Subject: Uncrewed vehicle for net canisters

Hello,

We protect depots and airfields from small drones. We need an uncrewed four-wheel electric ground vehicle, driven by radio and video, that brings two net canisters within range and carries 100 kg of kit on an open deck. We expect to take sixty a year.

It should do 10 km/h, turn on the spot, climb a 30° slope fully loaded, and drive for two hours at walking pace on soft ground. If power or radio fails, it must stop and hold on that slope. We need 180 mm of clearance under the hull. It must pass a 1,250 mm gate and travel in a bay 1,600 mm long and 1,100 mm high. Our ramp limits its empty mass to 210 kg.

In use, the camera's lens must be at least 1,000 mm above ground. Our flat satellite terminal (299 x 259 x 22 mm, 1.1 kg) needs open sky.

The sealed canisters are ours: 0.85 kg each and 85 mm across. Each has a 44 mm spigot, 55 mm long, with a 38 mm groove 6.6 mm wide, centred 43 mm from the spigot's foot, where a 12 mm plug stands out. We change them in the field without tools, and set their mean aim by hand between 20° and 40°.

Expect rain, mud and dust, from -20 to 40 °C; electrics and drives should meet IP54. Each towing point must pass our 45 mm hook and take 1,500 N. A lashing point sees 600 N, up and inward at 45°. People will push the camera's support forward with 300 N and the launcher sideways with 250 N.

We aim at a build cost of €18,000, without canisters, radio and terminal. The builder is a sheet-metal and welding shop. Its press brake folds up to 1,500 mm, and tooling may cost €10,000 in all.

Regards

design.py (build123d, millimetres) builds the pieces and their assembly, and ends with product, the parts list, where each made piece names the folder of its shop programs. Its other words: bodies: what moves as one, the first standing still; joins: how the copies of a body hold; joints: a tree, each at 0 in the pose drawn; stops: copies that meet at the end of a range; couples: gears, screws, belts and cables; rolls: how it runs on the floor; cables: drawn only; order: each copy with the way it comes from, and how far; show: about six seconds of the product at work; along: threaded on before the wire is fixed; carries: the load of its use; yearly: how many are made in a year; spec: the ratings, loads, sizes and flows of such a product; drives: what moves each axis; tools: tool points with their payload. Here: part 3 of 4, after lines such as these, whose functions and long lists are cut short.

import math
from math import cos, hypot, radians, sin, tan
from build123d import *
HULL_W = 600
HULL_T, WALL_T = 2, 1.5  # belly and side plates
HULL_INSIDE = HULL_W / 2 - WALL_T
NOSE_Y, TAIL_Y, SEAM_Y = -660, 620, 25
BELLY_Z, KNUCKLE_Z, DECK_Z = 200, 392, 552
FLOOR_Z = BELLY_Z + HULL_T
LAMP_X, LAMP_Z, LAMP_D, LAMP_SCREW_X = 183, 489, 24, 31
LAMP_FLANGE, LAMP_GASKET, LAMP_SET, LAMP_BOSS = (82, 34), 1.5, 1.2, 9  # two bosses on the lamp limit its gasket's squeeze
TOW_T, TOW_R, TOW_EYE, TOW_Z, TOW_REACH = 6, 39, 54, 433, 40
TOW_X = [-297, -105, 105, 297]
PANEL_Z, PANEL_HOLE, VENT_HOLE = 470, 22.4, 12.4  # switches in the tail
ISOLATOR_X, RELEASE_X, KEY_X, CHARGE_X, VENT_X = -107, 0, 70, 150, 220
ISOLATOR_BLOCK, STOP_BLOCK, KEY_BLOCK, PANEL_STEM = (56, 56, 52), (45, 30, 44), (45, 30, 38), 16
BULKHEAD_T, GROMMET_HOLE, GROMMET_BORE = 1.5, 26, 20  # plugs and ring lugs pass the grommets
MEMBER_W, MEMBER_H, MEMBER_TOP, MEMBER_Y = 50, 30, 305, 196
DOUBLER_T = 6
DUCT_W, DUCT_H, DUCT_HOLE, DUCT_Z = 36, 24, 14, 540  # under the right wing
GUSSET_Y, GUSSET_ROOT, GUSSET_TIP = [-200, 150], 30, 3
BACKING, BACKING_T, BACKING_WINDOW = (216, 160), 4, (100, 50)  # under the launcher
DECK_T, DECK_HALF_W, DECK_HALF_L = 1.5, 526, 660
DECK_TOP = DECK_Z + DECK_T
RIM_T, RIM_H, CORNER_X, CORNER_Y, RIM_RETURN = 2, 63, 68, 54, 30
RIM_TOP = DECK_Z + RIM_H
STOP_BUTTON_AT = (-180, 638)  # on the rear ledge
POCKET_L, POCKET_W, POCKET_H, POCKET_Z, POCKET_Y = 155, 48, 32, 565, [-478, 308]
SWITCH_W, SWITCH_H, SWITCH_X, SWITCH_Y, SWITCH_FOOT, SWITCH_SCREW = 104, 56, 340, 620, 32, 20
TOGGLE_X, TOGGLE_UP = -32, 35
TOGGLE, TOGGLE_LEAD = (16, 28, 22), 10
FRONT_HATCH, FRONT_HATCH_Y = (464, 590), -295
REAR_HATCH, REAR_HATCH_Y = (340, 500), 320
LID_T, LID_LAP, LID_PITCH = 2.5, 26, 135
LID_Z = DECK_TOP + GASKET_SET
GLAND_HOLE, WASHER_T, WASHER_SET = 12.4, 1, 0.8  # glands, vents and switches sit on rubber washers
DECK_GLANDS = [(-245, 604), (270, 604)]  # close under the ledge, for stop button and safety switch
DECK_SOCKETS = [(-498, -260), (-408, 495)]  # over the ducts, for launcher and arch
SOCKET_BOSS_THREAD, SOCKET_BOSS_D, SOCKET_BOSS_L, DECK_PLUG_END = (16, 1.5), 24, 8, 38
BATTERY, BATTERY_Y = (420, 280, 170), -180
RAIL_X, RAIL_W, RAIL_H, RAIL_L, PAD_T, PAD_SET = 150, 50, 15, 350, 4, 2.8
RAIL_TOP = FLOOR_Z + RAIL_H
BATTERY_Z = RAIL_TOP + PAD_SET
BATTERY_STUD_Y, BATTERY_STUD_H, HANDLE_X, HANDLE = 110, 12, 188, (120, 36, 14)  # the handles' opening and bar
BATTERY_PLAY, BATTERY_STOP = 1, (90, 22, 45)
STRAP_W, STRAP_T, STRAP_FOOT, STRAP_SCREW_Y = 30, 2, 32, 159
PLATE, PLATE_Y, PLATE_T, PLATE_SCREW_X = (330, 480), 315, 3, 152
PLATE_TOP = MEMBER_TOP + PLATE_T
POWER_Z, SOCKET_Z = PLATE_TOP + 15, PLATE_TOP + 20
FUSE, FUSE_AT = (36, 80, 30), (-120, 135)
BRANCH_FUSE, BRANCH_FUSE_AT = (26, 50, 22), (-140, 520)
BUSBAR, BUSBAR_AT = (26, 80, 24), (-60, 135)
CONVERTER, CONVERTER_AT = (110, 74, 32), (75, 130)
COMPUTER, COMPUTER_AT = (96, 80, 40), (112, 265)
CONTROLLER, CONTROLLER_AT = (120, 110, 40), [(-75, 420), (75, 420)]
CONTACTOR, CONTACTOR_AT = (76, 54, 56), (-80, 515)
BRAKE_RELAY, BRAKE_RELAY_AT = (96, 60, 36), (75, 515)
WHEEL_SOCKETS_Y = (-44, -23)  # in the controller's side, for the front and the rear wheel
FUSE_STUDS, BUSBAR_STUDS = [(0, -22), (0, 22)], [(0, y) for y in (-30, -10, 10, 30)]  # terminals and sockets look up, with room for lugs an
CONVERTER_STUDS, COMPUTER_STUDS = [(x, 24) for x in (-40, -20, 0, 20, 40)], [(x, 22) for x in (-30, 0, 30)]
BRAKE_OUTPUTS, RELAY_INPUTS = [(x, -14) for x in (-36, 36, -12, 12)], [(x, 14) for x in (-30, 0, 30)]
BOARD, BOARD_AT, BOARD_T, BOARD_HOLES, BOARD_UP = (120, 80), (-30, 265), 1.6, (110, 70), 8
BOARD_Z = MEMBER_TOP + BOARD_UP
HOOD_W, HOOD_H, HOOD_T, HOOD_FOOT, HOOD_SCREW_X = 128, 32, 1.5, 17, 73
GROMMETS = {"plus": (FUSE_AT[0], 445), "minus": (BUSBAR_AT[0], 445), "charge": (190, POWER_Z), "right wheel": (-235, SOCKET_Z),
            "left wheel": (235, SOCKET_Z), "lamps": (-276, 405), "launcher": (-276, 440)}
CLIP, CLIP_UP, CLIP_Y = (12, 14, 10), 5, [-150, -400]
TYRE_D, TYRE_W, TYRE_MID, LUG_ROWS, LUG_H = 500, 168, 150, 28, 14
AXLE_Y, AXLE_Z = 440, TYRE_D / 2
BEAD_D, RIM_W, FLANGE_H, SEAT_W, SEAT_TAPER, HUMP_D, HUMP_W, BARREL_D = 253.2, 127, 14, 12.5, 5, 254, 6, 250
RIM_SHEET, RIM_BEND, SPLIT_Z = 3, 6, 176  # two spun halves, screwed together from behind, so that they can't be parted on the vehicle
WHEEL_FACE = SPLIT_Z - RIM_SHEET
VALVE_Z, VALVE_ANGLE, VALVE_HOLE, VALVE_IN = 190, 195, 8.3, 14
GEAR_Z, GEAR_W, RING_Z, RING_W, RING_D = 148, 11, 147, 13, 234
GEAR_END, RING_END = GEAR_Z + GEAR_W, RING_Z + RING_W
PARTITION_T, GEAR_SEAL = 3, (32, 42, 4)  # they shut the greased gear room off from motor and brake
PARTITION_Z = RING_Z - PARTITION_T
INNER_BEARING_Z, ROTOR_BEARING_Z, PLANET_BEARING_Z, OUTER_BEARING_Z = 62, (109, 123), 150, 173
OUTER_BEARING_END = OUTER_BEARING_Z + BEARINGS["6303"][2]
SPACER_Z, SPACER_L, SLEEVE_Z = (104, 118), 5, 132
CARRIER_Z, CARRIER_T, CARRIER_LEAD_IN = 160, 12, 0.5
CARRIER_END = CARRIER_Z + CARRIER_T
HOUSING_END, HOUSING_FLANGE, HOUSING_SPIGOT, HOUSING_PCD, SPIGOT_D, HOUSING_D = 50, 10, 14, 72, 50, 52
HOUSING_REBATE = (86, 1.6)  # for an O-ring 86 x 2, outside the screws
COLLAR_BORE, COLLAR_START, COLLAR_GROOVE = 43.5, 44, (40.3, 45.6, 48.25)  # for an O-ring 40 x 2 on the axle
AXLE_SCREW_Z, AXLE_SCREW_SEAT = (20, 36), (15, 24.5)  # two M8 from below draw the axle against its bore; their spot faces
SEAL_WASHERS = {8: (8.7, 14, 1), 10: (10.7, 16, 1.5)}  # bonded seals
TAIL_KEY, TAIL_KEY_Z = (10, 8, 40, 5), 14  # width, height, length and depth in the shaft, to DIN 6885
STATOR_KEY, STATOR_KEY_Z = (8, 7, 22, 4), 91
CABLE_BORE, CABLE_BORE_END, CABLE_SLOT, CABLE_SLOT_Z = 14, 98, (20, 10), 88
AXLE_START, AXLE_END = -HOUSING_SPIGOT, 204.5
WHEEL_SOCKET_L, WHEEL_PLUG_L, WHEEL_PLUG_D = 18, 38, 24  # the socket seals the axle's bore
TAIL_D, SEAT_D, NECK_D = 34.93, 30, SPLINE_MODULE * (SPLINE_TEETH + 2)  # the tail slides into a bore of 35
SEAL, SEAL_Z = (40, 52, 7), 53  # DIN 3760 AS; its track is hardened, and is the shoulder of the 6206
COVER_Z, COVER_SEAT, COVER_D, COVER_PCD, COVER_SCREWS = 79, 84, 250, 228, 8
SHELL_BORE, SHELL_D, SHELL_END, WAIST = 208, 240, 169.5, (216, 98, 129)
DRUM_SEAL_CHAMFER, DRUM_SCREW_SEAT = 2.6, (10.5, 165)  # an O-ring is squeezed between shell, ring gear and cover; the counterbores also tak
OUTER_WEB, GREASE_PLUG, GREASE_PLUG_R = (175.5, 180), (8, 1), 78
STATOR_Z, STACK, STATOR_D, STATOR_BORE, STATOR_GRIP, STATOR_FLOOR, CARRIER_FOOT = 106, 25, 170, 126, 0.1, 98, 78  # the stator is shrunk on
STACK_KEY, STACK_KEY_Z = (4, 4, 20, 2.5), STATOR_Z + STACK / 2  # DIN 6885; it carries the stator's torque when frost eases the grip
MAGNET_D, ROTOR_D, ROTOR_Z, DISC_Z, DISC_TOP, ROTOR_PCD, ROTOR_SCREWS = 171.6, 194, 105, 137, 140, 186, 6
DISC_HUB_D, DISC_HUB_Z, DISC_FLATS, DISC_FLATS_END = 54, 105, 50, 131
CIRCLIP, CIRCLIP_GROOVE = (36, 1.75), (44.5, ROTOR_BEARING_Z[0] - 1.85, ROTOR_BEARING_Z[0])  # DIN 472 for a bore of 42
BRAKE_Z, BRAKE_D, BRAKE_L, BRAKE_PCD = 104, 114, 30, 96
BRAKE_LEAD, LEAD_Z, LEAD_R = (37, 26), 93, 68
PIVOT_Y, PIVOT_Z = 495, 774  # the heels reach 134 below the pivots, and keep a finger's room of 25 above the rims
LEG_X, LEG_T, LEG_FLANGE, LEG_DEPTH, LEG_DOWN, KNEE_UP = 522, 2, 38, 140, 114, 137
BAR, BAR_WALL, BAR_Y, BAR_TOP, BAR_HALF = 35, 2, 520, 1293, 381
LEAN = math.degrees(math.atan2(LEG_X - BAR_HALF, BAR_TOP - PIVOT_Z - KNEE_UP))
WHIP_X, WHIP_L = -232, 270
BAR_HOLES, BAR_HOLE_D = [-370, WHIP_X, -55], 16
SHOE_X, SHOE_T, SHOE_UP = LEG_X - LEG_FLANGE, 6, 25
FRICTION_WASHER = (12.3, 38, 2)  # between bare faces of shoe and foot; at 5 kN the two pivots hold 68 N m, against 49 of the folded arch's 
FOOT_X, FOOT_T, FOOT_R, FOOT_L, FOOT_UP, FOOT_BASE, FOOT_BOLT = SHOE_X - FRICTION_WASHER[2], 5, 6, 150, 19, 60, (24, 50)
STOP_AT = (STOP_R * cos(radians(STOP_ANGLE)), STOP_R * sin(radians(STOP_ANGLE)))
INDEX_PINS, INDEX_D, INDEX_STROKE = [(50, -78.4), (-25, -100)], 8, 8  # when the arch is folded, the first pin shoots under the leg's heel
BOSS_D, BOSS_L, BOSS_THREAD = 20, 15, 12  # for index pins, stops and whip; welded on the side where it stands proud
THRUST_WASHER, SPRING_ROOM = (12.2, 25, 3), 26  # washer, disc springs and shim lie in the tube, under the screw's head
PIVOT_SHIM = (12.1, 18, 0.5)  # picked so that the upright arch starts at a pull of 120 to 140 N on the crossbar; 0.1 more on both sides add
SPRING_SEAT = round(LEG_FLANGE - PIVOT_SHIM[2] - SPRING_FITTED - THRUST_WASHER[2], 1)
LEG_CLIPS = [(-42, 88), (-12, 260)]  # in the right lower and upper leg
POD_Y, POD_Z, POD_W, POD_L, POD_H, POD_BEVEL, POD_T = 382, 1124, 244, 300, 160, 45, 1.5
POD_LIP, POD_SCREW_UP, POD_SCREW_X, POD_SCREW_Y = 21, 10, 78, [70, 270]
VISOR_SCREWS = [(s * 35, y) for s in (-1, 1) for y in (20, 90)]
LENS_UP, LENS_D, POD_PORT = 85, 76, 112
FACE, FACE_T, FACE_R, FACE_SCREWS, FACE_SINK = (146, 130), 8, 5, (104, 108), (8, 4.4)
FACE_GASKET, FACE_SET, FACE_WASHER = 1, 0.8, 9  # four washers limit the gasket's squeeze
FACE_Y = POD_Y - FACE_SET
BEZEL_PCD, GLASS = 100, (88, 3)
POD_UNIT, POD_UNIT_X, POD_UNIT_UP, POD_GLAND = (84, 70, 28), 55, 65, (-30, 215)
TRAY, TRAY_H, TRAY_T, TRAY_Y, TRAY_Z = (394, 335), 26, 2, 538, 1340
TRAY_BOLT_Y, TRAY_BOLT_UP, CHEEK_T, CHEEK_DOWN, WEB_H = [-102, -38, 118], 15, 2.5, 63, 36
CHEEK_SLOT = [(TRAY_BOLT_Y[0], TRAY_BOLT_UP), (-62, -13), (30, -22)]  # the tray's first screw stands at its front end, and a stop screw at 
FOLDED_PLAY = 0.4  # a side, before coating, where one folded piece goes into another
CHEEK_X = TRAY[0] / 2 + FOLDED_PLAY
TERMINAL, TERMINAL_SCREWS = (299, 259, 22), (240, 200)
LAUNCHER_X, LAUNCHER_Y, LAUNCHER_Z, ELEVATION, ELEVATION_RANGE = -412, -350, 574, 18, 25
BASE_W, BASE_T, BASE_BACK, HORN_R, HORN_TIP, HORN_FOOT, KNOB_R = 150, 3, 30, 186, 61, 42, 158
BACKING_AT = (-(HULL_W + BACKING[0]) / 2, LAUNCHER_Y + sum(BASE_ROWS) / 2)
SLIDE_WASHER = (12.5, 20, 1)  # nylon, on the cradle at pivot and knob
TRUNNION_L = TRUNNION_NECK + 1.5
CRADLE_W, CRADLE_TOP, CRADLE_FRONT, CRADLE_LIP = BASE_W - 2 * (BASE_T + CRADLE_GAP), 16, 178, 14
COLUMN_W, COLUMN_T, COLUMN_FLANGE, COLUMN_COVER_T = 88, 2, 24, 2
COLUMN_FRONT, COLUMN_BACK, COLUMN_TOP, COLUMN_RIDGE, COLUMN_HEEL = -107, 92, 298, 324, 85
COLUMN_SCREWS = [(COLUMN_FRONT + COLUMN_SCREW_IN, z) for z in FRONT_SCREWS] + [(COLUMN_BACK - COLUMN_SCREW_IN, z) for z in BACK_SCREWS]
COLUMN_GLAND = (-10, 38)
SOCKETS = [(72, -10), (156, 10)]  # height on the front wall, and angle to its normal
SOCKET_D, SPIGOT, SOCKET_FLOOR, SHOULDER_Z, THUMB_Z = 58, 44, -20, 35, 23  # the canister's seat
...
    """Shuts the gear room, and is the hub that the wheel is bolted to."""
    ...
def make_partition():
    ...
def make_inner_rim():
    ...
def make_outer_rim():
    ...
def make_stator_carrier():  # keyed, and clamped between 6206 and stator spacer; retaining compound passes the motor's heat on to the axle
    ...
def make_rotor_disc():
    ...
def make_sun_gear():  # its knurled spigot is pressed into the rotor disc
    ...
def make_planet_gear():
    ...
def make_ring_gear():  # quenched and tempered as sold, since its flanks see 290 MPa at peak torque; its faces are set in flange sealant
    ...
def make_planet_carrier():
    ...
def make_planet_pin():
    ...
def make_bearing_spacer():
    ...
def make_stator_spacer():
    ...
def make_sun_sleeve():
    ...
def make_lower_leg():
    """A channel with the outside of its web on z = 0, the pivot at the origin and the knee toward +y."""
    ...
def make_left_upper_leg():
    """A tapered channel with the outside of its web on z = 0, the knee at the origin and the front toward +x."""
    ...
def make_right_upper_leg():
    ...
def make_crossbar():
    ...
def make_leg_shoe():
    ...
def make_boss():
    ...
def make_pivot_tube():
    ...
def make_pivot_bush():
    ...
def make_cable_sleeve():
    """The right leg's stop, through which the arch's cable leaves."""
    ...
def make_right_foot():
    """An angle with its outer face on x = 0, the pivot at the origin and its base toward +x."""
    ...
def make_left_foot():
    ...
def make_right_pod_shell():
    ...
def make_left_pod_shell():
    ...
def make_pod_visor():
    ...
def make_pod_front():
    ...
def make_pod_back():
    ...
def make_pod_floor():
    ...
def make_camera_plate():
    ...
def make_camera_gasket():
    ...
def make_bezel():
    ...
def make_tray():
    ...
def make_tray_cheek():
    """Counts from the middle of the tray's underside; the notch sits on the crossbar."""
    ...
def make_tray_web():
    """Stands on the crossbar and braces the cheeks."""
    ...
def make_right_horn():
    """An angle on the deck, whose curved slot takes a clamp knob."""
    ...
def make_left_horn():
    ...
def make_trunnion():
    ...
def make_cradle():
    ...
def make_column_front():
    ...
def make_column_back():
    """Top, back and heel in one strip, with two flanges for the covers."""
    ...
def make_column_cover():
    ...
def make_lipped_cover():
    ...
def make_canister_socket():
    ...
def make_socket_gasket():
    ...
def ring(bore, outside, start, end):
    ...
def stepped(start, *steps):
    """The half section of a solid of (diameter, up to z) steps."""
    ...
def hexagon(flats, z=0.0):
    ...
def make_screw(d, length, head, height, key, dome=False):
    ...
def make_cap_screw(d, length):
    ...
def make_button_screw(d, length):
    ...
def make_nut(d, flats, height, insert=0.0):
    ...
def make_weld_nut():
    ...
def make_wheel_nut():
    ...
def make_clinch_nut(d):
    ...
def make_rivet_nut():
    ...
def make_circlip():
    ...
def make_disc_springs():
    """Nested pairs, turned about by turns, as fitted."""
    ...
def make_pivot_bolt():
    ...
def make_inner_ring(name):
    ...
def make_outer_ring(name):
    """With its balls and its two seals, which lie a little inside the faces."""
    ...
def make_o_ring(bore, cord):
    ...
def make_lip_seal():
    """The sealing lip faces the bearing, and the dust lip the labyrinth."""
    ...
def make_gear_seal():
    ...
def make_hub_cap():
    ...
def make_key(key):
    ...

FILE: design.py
def make_tyre():
    """A carcass with the mould's seam round its crown, rows of chevron lugs, whole and split by turns, and a shoulder lug on each side; each lug has a sipe."""
    r, w, bead = TYRE_D / 2, TYRE_W / 2, RIM_W / 2
    crown, seat, flange, toe = r - LUG_H, BEAD_D / 2 - 0.5, BEAD_D / 2 + FLANGE_H, SEAT_W - 1  # the bead wedges on its seat
    both = lambda side: outline([*side, *((p[0], -p[1], *p[2:]) for p in side[::-1])])
    with BuildPart() as tread:
        extrude(Plane.XZ * both([(r, 7), (r - 6, 43), (r - 19, w - 7), (r - 46, w), (r - 48, w - 8), (crown - 19, w - 16), (crown - 6, 30)]), 30, both=True)
    rows = []
    for gap in (0, 3):
        with BuildPart() as row:
            with BuildSketch(Plane.YZ.offset(crown - 50)):
                for s in SIDES:
                    add(outline([(-11, s * gap), (10, s * gap), (19, s * 38), (-1, s * 38)]))
                    add(outline([(2, s * 47), (23, s * 47), (25, s * (w + 2)), (4, s * (w + 2))]))
            extrude(amount=70)
            with BuildSketch(Plane.YZ.offset(r - 7)):
                for s in SIDES:
                    add(outline([(-1, s * 10), (4, s * 10), (9.5, s * 31), (4.5, s * 31)]))
            extrude(amount=10, mode=Mode.SUBTRACT)
            with BuildSketch(Plane.YZ.offset(r - 19)):
                for s in SIDES:
                    add(outline([(10.5, s * 53), (15.5, s * 53), (16.5, s * 70), (11.5, s * 70)]))
            extrude(amount=20, mode=Mode.SUBTRACT)
            add(tread.part, mode=Mode.INTERSECT)
        rows.append(row.part)
    with BuildPart() as tyre:
        revolve(Plane.XZ * both([(crown + 1, 0.5), (crown, 1), (crown, 18), (crown - 5, 44), (crown - 17, w - 12), (r - 72, w - 1, 100), (flange + 1, bead), (seat, bead, 3),
                                 (seat - toe * tan(radians(SEAT_TAPER)), bead - toe), (flange + 8, bead - 6), (r - 72, w - 7, 90), (crown - 23, w - 18), (crown - 8, 30)]), Axis.Z)
        add([rows[k % 2].rotate(Axis.Z, 270 + k * 360 / LUG_ROWS) for k in range(LUG_ROWS)], clean=False)
    return tyre.part


def make_valve():
    """Its stem goes through the barrel below z = 0, and its mouth is turned square to that, toward +x."""
    with BuildPart() as valve:
        revolve(half(stepped(-RIM_SHEET - 4.5, (8, 0), (11, 3), (8, VALVE_IN + 4))), Axis.Z)
        revolve(Pos(0, 0, VALVE_IN) * Rot(0, 90, 0) * half(stepped(0, (7, 15), (9, 26))), Axis((0, 0, VALVE_IN), X))
    return valve.part


def make_wheel_socket():
    return turned(stepped(-WHEEL_SOCKET_L, (WHEEL_PLUG_D - 4, -8), (WHEEL_PLUG_D, 0), (CABLE_BORE - 0.1, 10)))

def make_wheel_plug():
    """Its coupling ring screws onto the socket."""
    d, mouth = WHEEL_PLUG_D, -WHEEL_SOCKET_L
    return turned([(0, mouth - WHEEL_PLUG_L), (d - 4, mouth - WHEEL_PLUG_L, 1), (d - 4, mouth - 8), (d, mouth - 8, 1), (d, -9), (d - 4, -9), (d - 4, mouth), (0, mouth)])


def make_deck_socket():
    with BuildPart() as socket:
        revolve(half(stepped(-SOCKET_BOSS_L, (SOCKET_BOSS_THREAD[0], 0), (12, 13))), Axis.Z)
        extrude(hexagon(19), 3)
    return socket.part


def make_deck_plug():
    return turned([(12, 4), (16, 4, 0.5), (16, 18, 0.5), (14, 18), (14, DECK_PLUG_END, 2), (0, DECK_PLUG_END), (0, 13), (12, 13)])


def make_stator():
    """27 wound teeth on a laminated ring with a keyway."""
    with BuildPart() as stator:
        revolve(half(ring(STATOR_BORE, STATOR_D, STATOR_Z, STATOR_Z + STACK)), Axis.Z)
        with Locations((0, 0, STATOR_Z)):
            Box(keyway_floor(STACK_KEY, STATOR_BORE), STACK_KEY[0], STACK, align=(Align.MAX, Align.CENTER, Align.MIN), mode=Mode.SUBTRACT)
        with Locations((0, 0, STATOR_Z - 6)):
            with PolarLocations(75, 27):
                Box(14, 13, STACK + 9, align=ON_BASE)
    return stator.part


def make_hall_board():
    """The block on the stator's end that holds the Hall sensors and the plug for the wheel's cable."""
    with BuildPart() as block:
        with Locations((LEAD_R, 0, LEAD_Z - 5)):
            Box(14, 30, STATOR_Z - 6 - LEAD_Z + 5, align=(Align.MIN, Align.CENTER, Align.MIN))
    return block.part


def make_magnet_ring():
    with BuildPart() as rotor:
        revolve(half(ring(MAGNET_D, ROTOR_D, ROTOR_Z, DISC_Z)), Axis.Z)
        with Locations((0, 0, ROTOR_Z)):
            with PolarLocations(MAGNET_D / 2, 30):
                Box(6, 2, STACK + 3, align=ON_BASE, mode=Mode.SUBTRACT)
        with Locations([(x, y, DISC_Z) for x, y in ROTOR_HOLES]):
            Hole(2, 10)
    return rotor.part


def make_brake_body():
    z, end = BRAKE_Z + 18, BRAKE_Z + BRAKE_L
    with BuildPart() as brake:
        revolve(half([(62, BRAKE_Z), (BRAKE_D, BRAKE_Z, 1), (BRAKE_D, end, 1), (62, end), (62, z + 4.2), (102, z + 4.2), (102, z - 0.2), (62, z - 0.2)]), Axis.Z)
        with Locations([(x, y, BRAKE_Z) for x, y in BRAKE_HOLES]):
            Hole(2.5, 12)
    return brake.part


def make_brake_disc():
    z = BRAKE_Z + 18
    with BuildPart() as disc:
        revolve(half([(0, z - 5), (60, z - 5), (60, z), (100, z), (100, z + 4), (60, z + 4), (60, z + 8), (0, z + 8)]), Axis.Z)
        with BuildSketch():
            Circle(DISC_HUB_D / 2 + 0.1)
            Rectangle(2 * DISC_HUB_D, DISC_FLATS + 0.1, mode=Mode.INTERSECT)
        extrude(amount=DISC_Z, mode=Mode.SUBTRACT)
    return disc.part


def make_unit(size, sockets=(), studs=(), fins=0):
    """A bought box with two tapped holes below, sockets (x, y, z, d) in its sides and studs or sockets (x, y) on top."""
    with BuildPart() as unit:
        with BuildSketch():
            RectangleRounded(size[0], size[1], 4)
        extrude(amount=size[2])
        if fins:
            with Locations((0, -size[1] / 4 + 4, size[2])):
                with GridLocations((size[0] - 16) / fins, 0, fins, 1):
                    Box(4, size[1] / 2 - 4, 10, mode=Mode.SUBTRACT)
        for x, y, z, d in sockets:
            with Locations(Plane((x, y, z), z_dir=X if abs(x) == size[0] / 2 else Y)):
                Cylinder(d / 2, 8)
        if studs:
            with Locations([(x, y, size[2]) for x, y in studs]):
                Cylinder(7, 6, align=ON_BASE)
        with Locations(unit_screws(size)):
            Hole(2.5, 10)
    return unit.part


def make_controller():
    x, z = CONTROLLER[0] / 2, SOCKET_Z - PLATE_TOP
    return make_unit(CONTROLLER, [(s * x, k, z, 16) for s in SIDES for k in WHEEL_SOCKETS_Y], [(20, 30), (-20, 30), (0, 12)], fins=10)


def make_battery():
    """A plain case with two handles and two booted studs on top, and the charge port in its side."""
    span, rise, bar = HANDLE
    with BuildPart() as battery:
        with BuildSketch():
            RectangleRounded(*BATTERY[:2], 10)
        extrude(amount=BATTERY[2])
        fillet(battery.edges().group_by(Axis.Z)[-1], 3)
        with BuildSketch([Plane((s * HANDLE_X, 0, BATTERY[2] - bar), x_dir=Y, z_dir=X) for s in SIDES]):
            RectangleRounded(span + 2 * bar, rise + 2 * bar, 16, align=(Align.CENTER, Align.MIN))
            RectangleRounded(span, rise + bar, 8, align=(Align.CENTER, Align.MIN), mode=Mode.SUBTRACT)
        extrude(amount=bar / 2, both=True)
        with Locations([(GROMMETS[name][0], BATTERY_STUD_Y, BATTERY[2]) for name in ("plus", "minus")]):
            Cylinder(10, BATTERY_STUD_H, align=ON_BASE)
        with Locations(Plane((GROMMETS["charge"][0], BATTERY[1] / 2, POWER_Z - BATTERY_Z), z_dir=Y)):
            Cylinder(9, 8, align=ON_BASE)
    return battery.part


def make_grommet(bore, hole, t):
    lip = hole + 2.4
    return turned([(bore, -2), (lip, -2, 1), (lip, 0), (hole, 0), (hole, t), (lip, t), (lip, t + 2, 1), (bore, t + 2)])


def make_gland():
    with BuildPart() as gland:
        revolve(half([(0, -8), (12, -8), (12, 0), (17, 0), (17, 1), (12, 1), (12, 5.5), (16.7, 5.5), (16.7, 22, 2.5), (0, 22)]), Axis.Z)
        extrude(hexagon(15, 1), 3)
        Hole(2.5)
    return gland.part


def make_clip():
    with BuildPart() as clip:
        Box(*CLIP, align=ON_BASE)
        with Locations(Plane((0, 0, CLIP_UP), z_dir=Y)):
            Hole(2.7)
    return clip.part


def make_lamp():
    """Sits behind the nose, with its lens in the hole."""
    with BuildPart() as lamp:
        with BuildSketch():
            SlotOverall(*LAMP_FLANGE)
        extrude(amount=-12)
        revolve(half([(0, -34), (30, -34, 2), (30, 0), (LAMP_D, 0), (LAMP_D, 5, 0.8), (17, 5), (15, 3.5), (9, 3.5), (6, 5), (0, 5)]), Axis.Z)
        with Locations([(s * LAMP_SCREW_X, 0, LAMP_SET) for s in SIDES]):
            Cylinder(LAMP_BOSS / 2, LAMP_SET, align=(Align.CENTER, Align.CENTER, Align.MAX))
            Hole(2.5, 10)
    return lamp.part


def make_panel_part(*head, handle=None):
    """The head of a switch, or a socket, above z = 0, with its stem for a 22 mm hole."""
    with BuildPart() as part:
        revolve(half(stepped(-PANEL_STEM, (22, 0), *head)), Axis.Z)
        if handle:
            with Locations((0, 0, head[-1][1])):
                Box(*handle, align=ON_BASE)
    return part.part


def make_contact_block(size):
    with BuildPart() as block:
        with BuildSketch():
            RectangleRounded(*size[:2], 3)
        extrude(amount=size[2])
        Hole(11, PANEL_STEM)
    return block.part


def make_safety_switch():
    """The body behind the plate, and its threaded neck."""
    with BuildPart() as switch:
        with Locations((0, 0, -RIM_T - TOGGLE[2])):
            Box(*TOGGLE, align=ON_BASE)
        revolve(half(stepped(-RIM_T, (12, 8))), Axis.Z)
    return switch.part


def make_switch_guard():
    with BuildPart() as guard:
        extrude(Plane.YZ * outline([(-24, 0), (12, 0), (12, 12, 3), (-4, 14, 3), (-24, 6, 2)]), 8, both=True)
        Hole(6, 10)
    return guard.part


def make_buckle():
    with BuildPart() as buckle:
        extrude(Plane.YZ * outline([(-52, 0), (52, 0), (52, 12, 3), (24, 12), (18, 40, 8), (-18, 44, 10), (-24, 12), (-52, 12, 3)]), 13, both=True)
        with Locations([(0, s * 40) for s in SIDES]):
            Hole(2.5)
    return buckle.part


def make_index_body():
    """Threaded M12 below z = 0."""
    with BuildPart() as body:
        extrude(hexagon(15), 11)
        revolve(half(stepped(-BOSS_L, (BOSS_THREAD, 0))), Axis.Z)
        revolve(half(stepped(-BOSS_L, (INDEX_D + 0.06, -1), (10, INDEX_STROKE + 1), (6.1, 11))), Axis.Z, mode=Mode.SUBTRACT)
    return body.part


def make_index_pin():
    tip = 0.5 - BOSS_L - INDEX_STROKE
    return turned([(0, tip), (INDEX_D, tip, 0.8), (INDEX_D, -1), (9.8, -1), (9.8, 1), (6, 1), (6, 11.5), (11, 11.5), (11, 40, 2), (0, 40)])


def make_knob(d, height, stud):
    with BuildPart() as knob:
        revolve(half(stepped(-stud, (6, 0), (14, 4))), Axis.Z)
        with BuildSketch(Plane.XY.offset(4)):
            Circle(d / 2)
            with PolarLocations(0.56 * d, 7):
                Circle(0.14 * d, mode=Mode.SUBTRACT)
        extrude(amount=height - 4)
    return knob.part


def make_camera():
    with BuildPart() as camera:
        revolve(half([(0, -3), (108, -3), (108, 0), (LENS_D - 0.4, 0), (LENS_D - 0.4, FACE_T - 0.5, 0.5), (56, FACE_T - 0.5), (50, 3), (0, 3)]), Axis.Z)
        with BuildSketch():
            RectangleRounded(66, 66, 6)
        extrude(amount=-100)
        with Locations(BEZEL_HOLES):
            Hole(CLEAR[3] / 2)
    return camera.part


def make_terminal():
    with BuildPart() as terminal:
        with BuildSketch():
            RectangleRounded(*TERMINAL[:2], 12)
        extrude(amount=TERMINAL[2])
        with Locations(corners(*TERMINAL_SCREWS)):
            Hole(2.5, 10)
    return terminal.part


def make_jack():
    with BuildPart() as jack:
        revolve(half(stepped(JACK_END, (18, SOCKET_BACK), (JACK_THREAD[0], SOCKET_FLOOR - 0.3))), Axis.Z)
        extrude(hexagon(24, SOCKET_BACK), -3)
        with Locations((0, 0, SOCKET_FLOOR)):
            Hole(PLUG[0] / 2 + 0.25, PLUG[1] + 3)
        revolve(half(ring(PLUG[0], *JACK_GROOVE)), Axis.Z, mode=Mode.SUBTRACT)
    return jack.part


def make_canister():
    """Only the outside of the sealed unit: plug, spigot with its retaining groove, and body."""
    floor, low, high = SPIGOT_GROOVE[0], THUMB_Z - SPIGOT_GROOVE[1] / 2, THUMB_Z + SPIGOT_GROOVE[1] / 2
    return turned([(0, SOCKET_FLOOR - PLUG[1]), (PLUG[0], SOCKET_FLOOR - PLUG[1], 1), (PLUG[0], SOCKET_FLOOR), (SPIGOT, SOCKET_FLOOR, 1.5), (SPIGOT, low), (floor, low), (floor, high),
                   (SPIGOT, high), (SPIGOT, SHOULDER_Z), (64, SHOULDER_Z, 3), (64, COLLAR_Z), (0, COLLAR_Z)])


def make_collar():
    """With a groove round its foot, and the heads of the net's weights in its face."""
    with BuildPart() as collar:
        revolve(half([(0, COLLAR_Z), (COLLAR_D, COLLAR_Z, 2), (COLLAR_D, COLLAR_Z + 6), (COLLAR_D - 3, COLLAR_Z + 7.5), (COLLAR_D, COLLAR_Z + 9), (COLLAR_D, COLLAR_END, 1.5), (0, COLLAR_END)]), Axis.Z)
        with Locations([(x, y, COLLAR_END) for x, y in circle_of(68, 14)]):
            Hole(5.5, 4)
            Cylinder(3.2, 4, align=(Align.CENTER, Align.CENTER, Align.MAX))
    return collar.part


def make_cap():
    return turned([(0, COLLAR_END), (CAP_D, COLLAR_END), (CAP_D, CAP_END, 1.5), (0, CAP_END)])


# ---- Places
def facing(x, y, z, way):
    return Plane((x, y, z), z_dir=way).location


def upright(x, y=0.0, z=0.0):
    """A flat piece drawn in (y, z), with its thickness from x toward +x."""
    return Plane((x, y, z), x_dir=Y, z_dir=X).location


def frontal(y, z=0.0, x=0.0):
    """A flat piece drawn in (x, z), with its thickness from y toward -y."""
    return Plane((x, y, z), x_dir=X, z_dir=-Y).location


WHEELS = {"front right": (-1, -1), "front left": (1, -1), "rear right": (-1, 1), "rear left": (1, 1)}
HUBS = [Plane((s * HULL_W / 2, k * AXLE_Y, AXLE_Z), x_dir=Y * s, z_dir=X * s).location for s, k in WHEELS.values()]
ARCH = Pos(0, PIVOT_Y, PIVOT_Z)
POD, FACE_AT, TRAY_AT = Pos(0, POD_Y, POD_Z), frontal(FACE_Y, POD_Z + LENS_UP), Pos(0, TRAY_Y, TRAY_Z)
LAUNCHER_AT = Pos(LAUNCHER_X, LAUNCHER_Y, LAUNCHER_Z)
LAUNCHER = LAUNCHER_AT * Rot(-ELEVATION, 0, 0)
SEATS = [LAUNCHER * Pos(0, COLUMN_FRONT, z) * Rot(90 - angle, 0, 0) for z, angle in SOCKETS]
PINS = [facing(s * (FOOT_X - BOSS_L), PIVOT_Y + y, PIVOT_Z + z, X * -s) for s in SIDES for y, z in INDEX_PINS]
WHIP_AT = Pos(WHIP_X, BAR_Y, BAR_TOP)
BOSSES = [*(at * Pos(0, 0, -BOSS_L) for at in PINS), *(ARCH * facing(s * SHOE_X, *STOP_AT, X * s) for s in SIDES), WHIP_AT]
LOWER_LEGS = [ARCH * Plane((s * LEG_X, 0, 0), x_dir=Y * -s, z_dir=X * -s).location for s in SIDES]
UPPER_LEGS = [ARCH * Plane((s * LEG_X, 0, KNEE_UP), x_dir=Y * -s, z_dir=(-s * cos(radians(LEAN)), 0, -sin(radians(LEAN)))).location for s in SIDES]
CLIPS = [*(Plane((-HULL_INSIDE, y, GROMMETS["lamps"][1]), x_dir=Z, z_dir=X).location for y in CLIP_Y),
         *(leg * Pos(*at, LEG_T) for leg, at in zip((LOWER_LEGS[0], UPPER_LEGS[0]), LEG_CLIPS))]
GLANDS = [*(Pos(x, y, DECK_TOP) for x, y in DECK_GLANDS), POD * Pos(*POD_GLAND, POD_H), LAUNCHER * facing(-COLUMN_W / 2 - COLUMN_COVER_T, *COLUMN_GLAND, -X)]
VENTS = [facing(VENT_X, TAIL_Y, PANEL_Z, Y), LAUNCHER * facing(COLUMN_W / 2 + COLUMN_COVER_T, *COLUMN_GLAND, X)]
SWITCH_AT = Pos(SWITCH_X, SWITCH_Y, RIM_TOP)
TOGGLE_AT = SWITCH_AT * frontal(0, TOGGLE_UP, TOGGLE_X)
PANEL = [Plane((x, TAIL_Y, PANEL_Z), x_dir=Z, z_dir=Y).location for x in (ISOLATOR_X, RELEASE_X, KEY_X, CHARGE_X)]
SEATED = Pos(0, 0, WASHER_SET)
STOP_BUTTON_PLACE = Pos(*STOP_BUTTON_AT, RIM_TOP)
SOCKET_TOPS = [Pos(x, y, DECK_TOP + SOCKET_BOSS_L) for x, y in DECK_SOCKETS]
AXLE_SCREWS = [facing(0, -AXLE_SCREW_SEAT[1], z, -Y) for z in AXLE_SCREW_Z]
VALVE_AT = Rot(0, 0, VALVE_ANGLE) * Plane((BARREL_D / 2 - RIM_SHEET - 0.15, 0, VALVE_Z), x_dir=Z, z_dir=-X).location
PIVOTS = [ARCH * facing(s * SHOE_X, 0, 0, X * s) for s in SIDES]
POD_SCREWS = [(s * POD_W / 2, y, X * s) for s in SIDES for y in POD_SCREW_Y] + [(s * POD_SCREW_X, y, way) for y, way in ((0, -Y), (POD_L, Y)) for s in SIDES]
POD_BACK_Y = POD_Y + POD_L - POD_T
POD_UNITS = [Plane((s * POD_UNIT_X, POD_BACK_Y, POD_Z + POD_UNIT_UP), x_dir=X, z_dir=-Y).location for s in SIDES]
RAILS = [Pos(s * RAIL_X, BATTERY_Y, RAIL_TOP) * Rot(0, 0, 90) for s in SIDES]
POCKETS = [Pos(-DECK_HALF_W, y, POCKET_Z) for y in POCKET_Y]
DOWN = Rot(180, 0, 0)
BEHIND = Pos(0, 0, -HULL_T) * DOWN


def in_wheels(piece, z=0.0, spots=((0, 0),), turn=Location()):
    return [hub * Pos(x, y, z) * turn * piece for hub in HUBS for x, y in spots]


def on_plate(at):
    return Pos(*at, PLATE_TOP)


if __name__ == "__main__":
    clinch = {d: make_clinch_nut(d) for d in CLINCH}
    m4x8, m4x10, m5x8, m5x10, m6x10, m6x12, m6x16 = (make_button_screw(*size) for size in ((4, 8), (4, 10), (5, 8), (5, 10), (6, 10), (6, 12), (6, 16)))
    rib, bearer, boss, trunnion, rivet_nut, clip, jack = make_nose_rib(), make_bearer(), make_boss(), make_trunnion(), make_rivet_nut(), make_clip(), make_jack()
    front_side, rear_side, doubler, beam, rail = make_front_side(), make_rear_side(), make_doubler(), make_axle_beam(), make_battery_rail()
    tow_eye, gusset, duct, pocket, buckle, battery_stop = make_tow_eye(), make_gusset(), make_cable_duct(), make_side_pocket(), make_buckle(), make_battery_stop()
    strap, pad, grommet, lamp, controller, gland = make_battery_strap(), make_battery_pad(), make_grommet(GROMMET_BORE, GROMMET_HOLE, BULKHEAD_T), make_lamp(), make_controller(), make_gland()
    lower_leg, shoe, tube, bush, bolt, cheek = make_lower_leg(), make_leg_shoe(), make_pivot_tube(), make_pivot_bush(), make_pivot_bolt(), make_tray_cheek()
    index_body, index_pin, socket = make_index_body(), make_index_pin(), make_canister_socket()
    canister, collar, cap, knob, thumb = make_canister(), make_collar(), make_cap(), make_knob(34, 14, 12), make_knob(16, 10, THUMB_L)
    m3x6, m3x16, face_screw, m8x20, horn_bolt = make_button_screw(3, 6), make_cap_screw(3, 16), make_cap_screw(4, 10), make_cap_screw(8, 20), make_button_screw(8, 20)
    nut_8, nut_10, nut_12, nut_22 = make_nut(8, 13, 6.8, 9.2), make_nut(10, 16, 8.4, 11.4), make_nut(12, 17, 4), make_nut(22, 28, 6)
    flange_nut = make_wheel_nut()
    washer_4, standoff, vent = turned(ring(4.3, FACE_WASHER, 0, FACE_SET)), turned(ring(3, 4.2, 0, BOARD_UP)), turned(stepped(-8, (12, 0), (17, 6)))
    gland_washer, panel_washer = turned(ring(12, 17, 0, WASHER_T)), turned(ring(22, 30, 0, WASHER_T))
    lamp_gasket, bar_grommet = make_lamp_gasket(), make_grommet(12, BAR_HOLE_D, BAR_WALL)
    duct_grommet, blank, socket_boss = make_grommet(9, DUCT_HOLE, WALL_T), make_grommet(0, DUCT_HOLE, WALL_T), make_socket_boss()
    deck_socket, deck_plug, disc_springs, nut_6, m8x16 = make_deck_socket(), make_deck_plug(), make_disc_springs(), make_nut(6, 10, 5.2, 7), make_cap_screw(8, 16)
    friction_washer, thrust_washer, pivot_shim, slide_washer, washer_8, washer_10 = (
        turned(ring(d, outside, 0, t)) for d, outside, t in (FRICTION_WASHER, THRUST_WASHER, PIVOT_SHIM, SLIDE_WASHER, *SEAL_WASHERS.values()))
    socket_gasket, jack_seal = make_socket_gasket(), make_o_ring(*JACK_SEAL)
    assembly = Compound(children=[
        Location() * make_belly(),  # Belly-1
        *[upright(x) * front_side for x in (-HULL_W / 2, HULL_INSIDE)],  # Front side
        *[upright(x) * rear_side for x in (-HULL_W / 2, HULL_INSIDE)],  # Rear side
        *[Plane((s * HULL_INSIDE - (s + k) * DOUBLER_T / 2, k * AXLE_Y, AXLE_Z), x_dir=Y * k, z_dir=X * k).location * doubler for s, k in WHEELS.values()],  # Doubler
        *in_wheels(make_weld_nut(), -WALL_T - DOUBLER_T, HOUSING_SCREWS, DOWN),  # Weld nut
        frontal(SEAM_Y + BULKHEAD_T / 2) * make_bulkhead(),  # Bulkhead-1
        Pos(0, MEMBER_Y, MEMBER_TOP) * make_cross_member(),  # Cross member-1
        *[Pos(0, s * AXLE_Y, MEMBER_TOP) * Rot(0, 0, 90 - 90 * s) * beam for s in SIDES],  # Axle beam
        *[Pos(x, y, MEMBER_TOP - (HULL_T if y == MEMBER_Y else WALL_T)) * DOWN * clinch[6] for x, y in PLATE_SCREWS],  # Member nut
        *[at * rail for at in RAILS],  # Battery rail
        *[at * Pos(s * STRAP_SCREW_Y, 0, -HULL_T) * DOWN * clinch[6] for at in RAILS for s in SIDES],  # Rail nut
        *[Plane((s * (BATTERY[0] / 2 + BATTERY_PLAY), BATTERY_Y, FLOOR_Z), x_dir=X * s, z_dir=Z).location * battery_stop for s in SIDES],  # Battery stop
        *[Plane((x + TOW_T / 2, NOSE_Y, TOW_Z), x_dir=-Y, z_dir=-X).location * tow_eye for x in TOW_X],  # Tow eye
        *[upright(x - HULL_T / 2) * rib for x in TOW_X[1:3]],  # Nose rib
        Pos(0, 0, DECK_Z) * make_deck(),  # Deck-1
        *[Pos(x, y, DECK_TOP) * rivet_nut for x, y in LID_SCREWS],  # Deck nut
        *[Plane((s * HULL_W / 2, y, DECK_Z), x_dir=X * s, z_dir=-Z).location * bearer for s, y in BEARERS],  # Bearer
        Pos(*BACKING_AT, DECK_Z - BACKING_T) * make_backing_plate(),  # Backing plate-1
        *[Plane((s * HULL_W / 2, y + s * HULL_T / 2, DECK_Z), x_dir=X * s, z_dir=Y * -s).location * gusset for s in SIDES for y in GUSSET_Y],  # Gusset
        *[Pos(-HULL_W / 2, y, DECK_Z - DUCT_H) * duct for _, y in DECK_SOCKETS],  # Cable duct
        *[facing(-HULL_W / 2, y, DUCT_Z, X) * duct_grommet for _, y in DECK_SOCKETS],  # Duct grommet
        *[facing(HULL_INSIDE, y, DUCT_Z, X) * blank for _, y in DECK_SOCKETS],  # Blanking plug
        *[Pos(x, y, DECK_TOP) * socket_boss for x, y in DECK_SOCKETS],  # Socket boss
        *[at * deck_socket for at in SOCKET_TOPS],  # Deck socket
        *[at * deck_plug for at in SOCKET_TOPS],  # Deck plug
        Pos(0, 0, DECK_Z) * make_front_rim(),  # Front rim-1
        Pos(0, 0, DECK_Z) * Rot(0, 0, 180) * make_rear_rim(),  # Rear rim-1
        *[SWITCH_AT * Pos(x, y, -RIM_T) * DOWN * clinch[5] for x, y in SWITCH_SCREWS],  # Ledge nut
        upright(-DECK_HALF_W, 0, DECK_Z) * make_side_rim(),  # Side rim-1
        upright(DECK_HALF_W, 0, DECK_Z) * make_left_side_rim(),  # Left side rim-1
        *[at * pocket for at in POCKETS],  # Side pocket
        *[at * Pos(-POCKET_W / 2, 0, RIM_T) * buckle for at in POCKETS],  # Buckle
        *[at * Pos(-POCKET_W / 2, s * 40, 0) * DOWN * m5x10 for at in POCKETS for s in SIDES],  # Buckle screw
        SWITCH_AT * make_switch_plate(),  # Switch plate-1
        *[SWITCH_AT * Pos(x, y, RIM_T) * m5x8 for x, y in SWITCH_SCREWS],  # Switch screw
        SWITCH_AT * Pos(TOGGLE_X, SWITCH_SCREW, -RIM_T) * make_grommet(6, TOGGLE_LEAD, 2 * RIM_T),  # Ledge grommet-1
        TOGGLE_AT * make_safety_switch(),  # Safety switch-1
        TOGGLE_AT * make_switch_guard(),  # Switch guard-1
        *[at * Pos(0, 0, -t) * DOWN * nut_12 for at, t in zip([*GLANDS, *VENTS], [DECK_T] * 2 + [POD_T, COLUMN_COVER_T, HULL_T, COLUMN_COVER_T])],  # Gland nut
        *[at * gland_washer for at in [*GLANDS, *VENTS]],  # Gland washer
        *[at * SEATED * gland for at in GLANDS],  # Gland
        *[at * SEATED * vent for at in VENTS],  # Vent
        Pos(0, FRONT_HATCH_Y, DECK_TOP) * make_front_gasket(),  # Front gasket-1
        Pos(0, REAR_HATCH_Y, DECK_TOP) * make_rear_gasket(),  # Rear gasket-1
        Pos(0, FRONT_HATCH_Y, LID_Z) * make_front_lid(),  # Front lid-1
        Pos(0, REAR_HATCH_Y, LID_Z) * make_rear_lid(),  # Rear lid-1
        *[Pos(x, y, LID_Z + LID_T) * m6x16 for x, y in LID_SCREWS],  # Lid screw
        *[frontal(NOSE_Y + HULL_T + LAMP_GASKET, LAMP_Z, s * LAMP_X) * lamp_gasket for s in SIDES],  # Lamp gasket
        *[frontal(NOSE_Y + HULL_T + LAMP_SET, LAMP_Z, s * LAMP_X) * lamp for s in SIDES],  # Lamp
        *[frontal(NOSE_Y, z, x) * m5x10 for x, z in LAMP_SCREWS],  # Lamp screw
        *[at * panel_washer for at in [*PANEL, STOP_BUTTON_PLACE]],  # Panel washer
        PANEL[0] * SEATED * make_panel_part((48, 6), (36, 14), handle=(12, 46, 18)),  # Isolator-1
        PANEL[1] * SEATED * make_panel_part((32, 4), (26, 16)),  # Release socket-1
        STOP_BUTTON_PLACE * SEATED * make_panel_part((30, 10), (20, 18), (40, 30)),  # Stop button-1
        PANEL[2] * SEATED * make_panel_part((30, 8), handle=(2.5, 20, 20)),  # Key switch-1
        PANEL[3] * SEATED * make_panel_part((32, 4), (28, 18)),  # Charge socket-1
        PANEL[0] * BEHIND * make_contact_block(ISOLATOR_BLOCK),  # Isolator block-1
        STOP_BUTTON_PLACE * Pos(0, 0, -RIM_T) * DOWN * make_contact_block(STOP_BLOCK),  # Stop block-1
        PANEL[2] * BEHIND * make_contact_block(KEY_BLOCK),  # Key block-1
        *[at * BEHIND * nut_22 for at in (PANEL[3], PANEL[1])],  # Panel nut
        *[at * clip for at in CLIPS],  # Cable clip
        *[frontal(SEAM_Y + BULKHEAD_T / 2, z, x) * grommet for x, z in GROMMETS.values()],  # Grommet
        *[Pos(s * RAIL_X, BATTERY_Y, RAIL_TOP) * pad for s in SIDES],  # Battery pad
        Pos(0, BATTERY_Y, BATTERY_Z) * make_battery(),  # Battery-1
        *[at * strap for at in RAILS],  # Battery strap
        *[at * Pos(s * STRAP_SCREW_Y, 0, STRAP_T) * m6x10 for at in RAILS for s in SIDES],  # Strap screw
        Pos(0, PLATE_Y, MEMBER_TOP) * make_equipment_plate(),  # Equipment plate-1
        *[on_plate(at) * m6x10 for at in PLATE_SCREWS],  # Plate screw
        on_plate(FUSE_AT) * make_unit(FUSE, studs=FUSE_STUDS),  # Fuse-1
        on_plate(BRANCH_FUSE_AT) * make_unit(BRANCH_FUSE, studs=[(0, s * 12) for s in SIDES]),  # Branch fuse-1
        on_plate(BUSBAR_AT) * make_unit(BUSBAR, studs=BUSBAR_STUDS),  # Busbar-1
        on_plate(CONVERTER_AT) * make_unit(CONVERTER, studs=CONVERTER_STUDS, fins=9),  # Converter-1
        on_plate(COMPUTER_AT) * make_unit(COMPUTER, studs=COMPUTER_STUDS, fins=8),  # Computer-1
        on_plate(CONTACTOR_AT) * make_unit(CONTACTOR, [(CONTACTOR[0] / 2, 0, 15, 10)], [(-27, 0), (5, 0), (25, 0)]),  # Contactor-1

        on_plate(BRAKE_RELAY_AT) * make_unit(BRAKE_RELAY, studs=BRAKE_OUTPUTS + RELAY_INPUTS),  # Brake relay-1
        *[on_plate(at) * controller for at in CONTROLLER_AT],  # Controller
        *[Pos(x, y, MEMBER_TOP) * DOWN * m5x10 for x, y in UNIT_SCREWS],  # Unit screw
        *[Pos(x, y, MEMBER_TOP) * standoff for x, y in STANDOFFS],  # Standoff
        Pos(*BOARD_AT, BOARD_Z) * make_control_board(),  # Control board-1
        *[Pos(x, y, BOARD_Z + BOARD_T) * m3x6 for x, y in STANDOFFS],  # Board screw
        on_plate(BOARD_AT) * make_board_hood(),  # Board hood-1
        *[Pos(x, y, MEMBER_TOP) * DOWN * clinch[4] for x, y in HOOD_SCREWS],  # Hood nut
        *[Pos(x, y, PLATE_TOP + HOOD_T) * m4x8 for x, y in HOOD_SCREWS],  # Hood screw
        *in_wheels(make_axle_housing()),  # Axle housing
        *in_wheels(make_o_ring(HOUSING_REBATE[0], 2), HOUSING_REBATE[1] / 2),  # Housing seal
        *in_wheels(washer_10, HOUSING_FLANGE, HOUSING_SCREWS),  # Housing washer
        *in_wheels(make_cap_screw(10, 30), HOUSING_FLANGE + SEAL_WASHERS[10][2], HOUSING_SCREWS),  # Housing screw
        *in_wheels(make_axle()),  # Axle
        *in_wheels(make_o_ring(40, 2), sum(COLLAR_GROOVE[1:]) / 2),  # Axle seal
        *in_wheels(make_key(TAIL_KEY), turn=Plane((TAIL_KEY[3] - TAIL_D / 2, 0, TAIL_KEY_Z), x_dir=Z, z_dir=-X).location),  # Axle key
        *in_wheels(make_key(STATOR_KEY), turn=Plane((STATOR_KEY[3] - SEAT_D / 2, 0, STATOR_KEY_Z), x_dir=Z, z_dir=-X).location),  # Stator key
        *[hub * at * washer_8 for hub in HUBS for at in AXLE_SCREWS],  # Axle washer
        *[hub * at * Pos(0, 0, SEAL_WASHERS[8][2]) * m8x16 for hub in HUBS for at in AXLE_SCREWS],  # Axle screw
        *in_wheels(make_wheel_socket(), AXLE_START),  # Wheel socket
        *in_wheels(make_wheel_plug(), AXLE_START),  # Wheel plug
        *in_wheels(make_nut(16, 24, 10.5, 16), OUTER_BEARING_END),  # Bearing nut
        *in_wheels(make_inner_cover()),  # Inner cover
        *in_wheels(make_lip_seal(), SEAL_Z),  # Lip seal
        *in_wheels(make_o_ring(SHELL_BORE, 2.5), COVER_SEAT + 1),  # Cover seal
        *in_wheels(make_button_screw(5, 12), COVER_Z, COVER_HOLES, DOWN),  # Cover screw
        *in_wheels(make_inner_ring("6206"), INNER_BEARING_Z),  # Inboard bearing inner
        *in_wheels(make_outer_ring("6206"), INNER_BEARING_Z),  # Inboard bearing outer
        *in_wheels(make_stator_carrier()),  # Stator carrier
        *in_wheels(make_key(STACK_KEY), turn=STACK_KEYWAY.location),  # Stack key
        *in_wheels(make_stator()),  # Stator
        *in_wheels(make_hall_board()),  # Hall board
        *in_wheels(make_brake_body()),  # Brake body
        *in_wheels(make_brake_disc()),  # Brake disc
        *in_wheels(make_button_screw(5, 16), STATOR_FLOOR, BRAKE_HOLES, DOWN),  # Brake screw
        *in_wheels(make_stator_spacer(), SPACER_Z[0]),  # Stator spacer
        *in_wheels(make_bearing_spacer(), SPACER_Z[1]),  # Bearing spacer
        *[copy for inner in [make_inner_ring("6905")] for z in ROTOR_BEARING_Z for copy in in_wheels(inner, z)],  # Rotor bearing inner
        *[copy for outer in [make_outer_ring("6905")] for z in ROTOR_BEARING_Z for copy in in_wheels(outer, z)],  # Rotor bearing outer
        *in_wheels(make_rotor_disc()),  # Rotor disc
        *in_wheels(make_circlip(), CIRCLIP_GROOVE[2] - CIRCLIP[1]),  # Rotor circlip
        *in_wheels(make_magnet_ring()),  # Magnet ring
        *in_wheels(m4x10, DISC_TOP, ROTOR_HOLES),  # Rotor screw
        *in_wheels(make_sun_gear()),  # Sun gear
        *in_wheels(make_sun_sleeve(), SLEEVE_Z),  # Sun sleeve
        *in_wheels(make_partition(), PARTITION_Z),  # Partition
        *in_wheels(make_gear_seal(), RING_Z - GEAR_SEAL[2]),  # Gear seal
        *in_wheels(make_planet_gear(), 0, PLANETS),  # Planet gear
        *in_wheels(make_inner_ring("6001"), PLANET_BEARING_Z, PLANETS),  # Planet bearing inner
        *in_wheels(make_outer_ring("6001"), PLANET_BEARING_Z, PLANETS),  # Planet bearing outer
        *in_wheels(make_planet_pin(), 0, PLANETS),  # Planet pin
        *in_wheels(turned(ring(12.1, 18, 0, 2)), CARRIER_Z - 2, PLANETS),  # Planet washer
        *in_wheels(make_planet_carrier(), CARRIER_Z),  # Planet carrier
        *in_wheels(make_ring_gear()),  # Ring gear
        *in_wheels(turned(ring(17.1, 24, 0, OUTER_BEARING_Z - CARRIER_END)), CARRIER_END),  # Shim
        *in_wheels(make_inner_ring("6303"), OUTER_BEARING_Z),  # Outboard bearing inner
        *in_wheels(make_outer_ring("6303"), OUTER_BEARING_Z),  # Outboard bearing outer
        *in_wheels(make_wheel_shell()),  # Wheel shell
        *in_wheels(make_outer_cover()),  # Outer cover
        *in_wheels(make_hub_cap()),  # Hub cap
        *in_wheels(make_o_ring(RING_D - 4, 2), RING_END + 0.8),  # Drum seal
        *in_wheels(make_button_screw(5, 30), DRUM_SCREW_SEAT[1], RIM_HOLES),  # Drum screw
        *in_wheels(make_screw(GREASE_PLUG[0], 6, 12, 3, 4), OUTER_WEB[1], [(GREASE_PLUG_R, 0)]),  # Grease plug
        *in_wheels(turned(stepped(-30, (8, 0))), RING_END + 30.5, STUD_HOLES),  # Wheel stud
        *in_wheels(flange_nut, SPLIT_Z + RIM_SHEET, STUD_HOLES),  # Wheel nut
        *in_wheels(make_inner_rim(), SPLIT_Z, turn=DOWN),  # Inner rim
        *in_wheels(make_outer_rim(), SPLIT_Z),  # Outer rim
        *in_wheels(make_o_ring(239, 4), SPLIT_Z),  # Rim seal
        *in_wheels(clinch[5], SPLIT_Z + RIM_SHEET, RIM_HOLES),  # Rim nut
        *in_wheels(m5x10, WHEEL_FACE, RIM_HOLES, DOWN),  # Rim screw
        *in_wheels(make_valve(), turn=VALVE_AT),  # Valve
        *in_wheels(make_nut(8, 10, 3.5), turn=VALVE_AT * Pos(0, 0, -RIM_SHEET - 0.15) * DOWN * Rot(0, 0, 30)),  # Valve nut
        *in_wheels(make_tyre(), TYRE_MID),  # Tyre
        ARCH * Pos(-FOOT_X, 0, 0) * make_right_foot(),  # Right foot-1
        ARCH * Pos(FOOT_X, 0, 0) * make_left_foot(),  # Left foot-1
        *[Pos(x, y, DECK_TOP + FOOT_T) * m8x20 for x, y in FOOT_BOLTS],  # Deck bolt
        *[Pos(x, y, DECK_Z - HULL_T) * DOWN * flange_nut for x, y in FOOT_BOLTS],  # Deck locknut
        *[at * boss for at in BOSSES],  # Boss
        *[at * index_body for at in PINS],  # Index body
        *[at * index_pin for at in PINS],  # Index pin
        *[ARCH * facing(s * LEG_X, 0, 0, X * s) * bolt for s in SIDES],  # Pivot bolt
        *[ARCH * facing(s * (FOOT_X - FOOT_T), 0, 0, X * -s) * nut_10 for s in SIDES],  # Pivot nut
        *[at * lower_leg for at in LOWER_LEGS],  # Lower leg
        UPPER_LEGS[1] * make_left_upper_leg(),  # Left upper leg-1
        UPPER_LEGS[0] * make_right_upper_leg(),  # Right upper leg-1
        Pos(0, BAR_Y, BAR_TOP - BAR / 2) * make_crossbar(),  # Crossbar-1
        *[Pos(x, BAR_Y, BAR_TOP - BAR) * bar_grommet for x in BAR_HOLES],  # Bar grommet
        *[ARCH * upright(x) * shoe for x in (-SHOE_X - SHOE_T, SHOE_X)],  # Leg shoe
        *[at * tube for at in PIVOTS],  # Pivot tube
        *[at * bush for at in PIVOTS],  # Pivot bush
        *[at * DOWN * friction_washer for at in PIVOTS],  # Friction washer
        *[at * Pos(0, 0, SPRING_SEAT) * thrust_washer for at in PIVOTS],  # Thrust washer
        *[at * Pos(0, 0, SPRING_SEAT + THRUST_WASHER[2]) * disc_springs for at in PIVOTS],  # Disc springs
        *[at * Pos(0, 0, LEG_FLANGE - PIVOT_SHIM[2]) * pivot_shim for at in PIVOTS],  # Pivot shim
        ARCH * facing(-SHOE_X, *STOP_AT, X) * make_cable_sleeve(),  # Cable sleeve-1
        ARCH * facing(SHOE_X, *STOP_AT, -X) * make_cap_screw(BOSS_THREAD, 16),  # Stop screw-1
        WHIP_AT * turned(stepped(0, (BOSS_THREAD, BOSS_L), (16, BOSS_L + 6), (6, 36), (2.5, WHIP_L))),  # Whip-1
        POD * make_right_pod_shell(),  # Right pod shell-1
        POD * make_left_pod_shell(),  # Left pod shell-1
        frontal(POD_Y + POD_T, POD_Z) * make_pod_front(),  # Pod front-1
        frontal(POD_Y + POD_L, POD_Z) * make_pod_back(),  # Pod back-1
        POD * Pos(0, POD_L / 2, -2 * POD_T) * make_pod_floor(),  # Pod floor-1
        *[POD * Pos(way * -POD_T) * facing(x, y, POD_SCREW_UP, -way) * clinch[5] for x, y, way in POD_SCREWS],  # Pod nut
        *[POD * Pos(way * (POD_T + FOLDED_PLAY)) * facing(x, y, POD_SCREW_UP, way) * m5x8 for x, y, way in POD_SCREWS],  # Pod screw
        POD * make_pod_visor(),  # Pod visor-1
        *[POD * Pos(*at, POD_H - POD_T) * DOWN * clinch[4] for at in VISOR_SCREWS],  # Visor nut
        *[POD * Pos(*at, POD_H + POD_T) * m4x8 for at in VISOR_SCREWS],  # Visor screw
        *[facing(x, POD_Y + POD_T, POD_Z + LENS_UP + z, Y) * clinch[4] for x, z in corners(*FACE_SCREWS)],  # Face nut
        frontal(POD_Y, POD_Z + LENS_UP) * make_camera_gasket(),  # Camera gasket-1
        *[frontal(POD_Y, POD_Z + LENS_UP + z, x) * washer_4 for x, z in corners(*FACE_SCREWS)],  # Face washer
        FACE_AT * make_camera_plate(),  # Camera plate-1
        *[FACE_AT * Pos(x, y, FACE_T - FACE_SINK[1]) * face_screw for x, y in corners(*FACE_SCREWS)],  # Face screw
        FACE_AT * Pos(0, 0, FACE_T) * make_bezel(),  # Bezel-1
        FACE_AT * Pos(0, 0, FACE_T + 0.1) * turned(stepped(0, GLASS)),  # Window-1
        FACE_AT * make_camera(),  # Camera-1
        *[FACE_AT * Pos(x, y, -3) * DOWN * m3x16 for x, y in BEZEL_HOLES],  # Camera screw
        POD_UNITS[0] * make_unit(POD_UNIT),  # Network switch-1
        POD_UNITS[1] * make_unit(POD_UNIT),  # Radio-1
        *[facing(x, POD_Y + POD_L, POD_Z + z, Y) * m5x10 for x, z in POD_UNIT_SCREWS],  # Radio screw
        *[TRAY_AT * upright(x) * cheek for x in (-CHEEK_X - CHEEK_T, CHEEK_X)],  # Tray cheek
        frontal(BAR_Y, BAR_TOP) * make_tray_web(),  # Tray web-1
        TRAY_AT * make_tray(),  # Tray-1
        *[TRAY_AT * facing(s * (TRAY[0] / 2 - TRAY_T), y, TRAY_BOLT_UP, X * -s) * clinch[6] for s in SIDES for y in TRAY_BOLT_Y],  # Tray nut
        *[TRAY_AT * facing(s * (CHEEK_X + CHEEK_T), y, TRAY_BOLT_UP, X * s) * m6x10 for s in SIDES for y in TRAY_BOLT_Y],  # Tray screw
        *[TRAY_AT * facing(s * (CHEEK_X + CHEEK_T), *CHEEK_SLOT[2], X * s) * m6x12 for s in SIDES],  # Cheek screw
        *[TRAY_AT * facing(s * CHEEK_X, *CHEEK_SLOT[2], X * -s) * nut_6 for s in SIDES],  # Cheek nut
        TRAY_AT * Pos(0, 0, TRAY_T) * make_terminal(),  # Terminal-1
        *[TRAY_AT * Pos(x, y, 0) * DOWN * m5x10 for x, y in corners(*TERMINAL_SCREWS)],  # Terminal screw
        LAUNCHER_AT * make_right_horn(),  # Right horn-1
        LAUNCHER_AT * make_left_horn(),  # Left horn-1
        *[Pos(x, y, DECK_Z - BACKING_T) * DOWN * horn_bolt for x, y in HORN_BOLTS],  # Horn bolt
        *[Pos(x, y, DECK_TOP + BASE_T) * nut_8 for x, y in HORN_BOLTS],  # Horn locknut
        LAUNCHER * make_cradle(),  # Cradle-1
        *[LAUNCHER * facing(s * (CRADLE_W / 2 - BASE_T), y, 0, X * -s) * clinch[6] for s in SIDES for y in (0, -KNOB_R)],  # Cradle nut
        *[LAUNCHER * facing(s * CRADLE_W / 2, y, 0, X * s) * slide_washer for s in SIDES for y in (0, -KNOB_R)],  # Slide washer
        *[LAUNCHER * facing(s * CRADLE_W / 2, 0, 0, X * s) * trunnion for s in SIDES],  # Trunnion
        *[LAUNCHER * facing(s * (CRADLE_W / 2 + TRUNNION_L), 0, 0, X * s) * m6x16 for s in SIDES],  # Cradle screw
        *[LAUNCHER * facing(s * BASE_W / 2, -KNOB_R, 0, X * s) * knob for s in SIDES],  # Clamp knob
        LAUNCHER * make_column_front(),  # Column front-1
        LAUNCHER * make_column_back(),  # Column back-1
        *[LAUNCHER * facing(s * (COLUMN_W / 2 - COLUMN_T), y, z, X * -s) * clinch[4] for s in SIDES for y, z in COLUMN_SCREWS],  # Column nut
        LAUNCHER * upright(-COLUMN_W / 2 - COLUMN_COVER_T) * make_lipped_cover(),  # Lipped cover-1
        LAUNCHER * upright(COLUMN_W / 2) * make_column_cover(),  # Column cover-1
        *[LAUNCHER * facing(s * (COLUMN_W / 2 + COLUMN_COVER_T), y, z, X * s) * m4x8 for s in SIDES for y, z in COLUMN_SCREWS],  # Column screw
        *[at * socket for at in SEATS],  # Canister socket
        *[at * Pos(0, 0, SOCKET_MOUTH) * socket_gasket for at in SEATS],  # Socket gasket
        *[at * jack for at in SEATS],  # Canister jack
        *[at * Pos(0, 0, sum(JACK_GROOVE[1:]) / 2) * jack_seal for at in SEATS],  # Jack seal
        *[at * facing(SPIGOT_GROOVE[0] / 2 + THUMB_L, 0, THUMB_Z, X) * thumb for at in SEATS],  # Thumb screw
        *[at * canister for at in SEATS],  # Canister
        *[at * collar for at in SEATS],  # Canister collar
        *[at * cap for at in SEATS],  # Canister cap
    ])


# ---- The product
OLIVE, GREEN, DARK = "#606c2e paint", "#1c9a35 paint", "#3a332b paint"
STEEL, SHEET_ALU, BAR_ALU, SHAFT_STEEL = "mild steel S235", "aluminium 5052-H32", "aluminium 6061-T6", "alloy steel 42CrMo4"
CAST_ALU = "aluminium A356"
RATED, PEAK, WHEEL_RPM = 82, 180, 107  # 15 and 33 N m at the rotor, through 5.75 : 1 at 95 %; a loaded turn on the spot takes 100 at a grip of 0.8


def thread(d, start, end, male=False, pitch=None):
    return {"male": male, "d": d, "pitch": pitch or PITCH[d], "from": list(start), "to": list(end)}


def tapped(spots, d, z, depth):
    return [thread(d, (x, y, z), (x, y, z + depth)) for x, y in spots]


def on_axis(d, pitch, start, end, male=True):
    return [thread(d, (0, 0, start), (0, 0, end), male, pitch)]
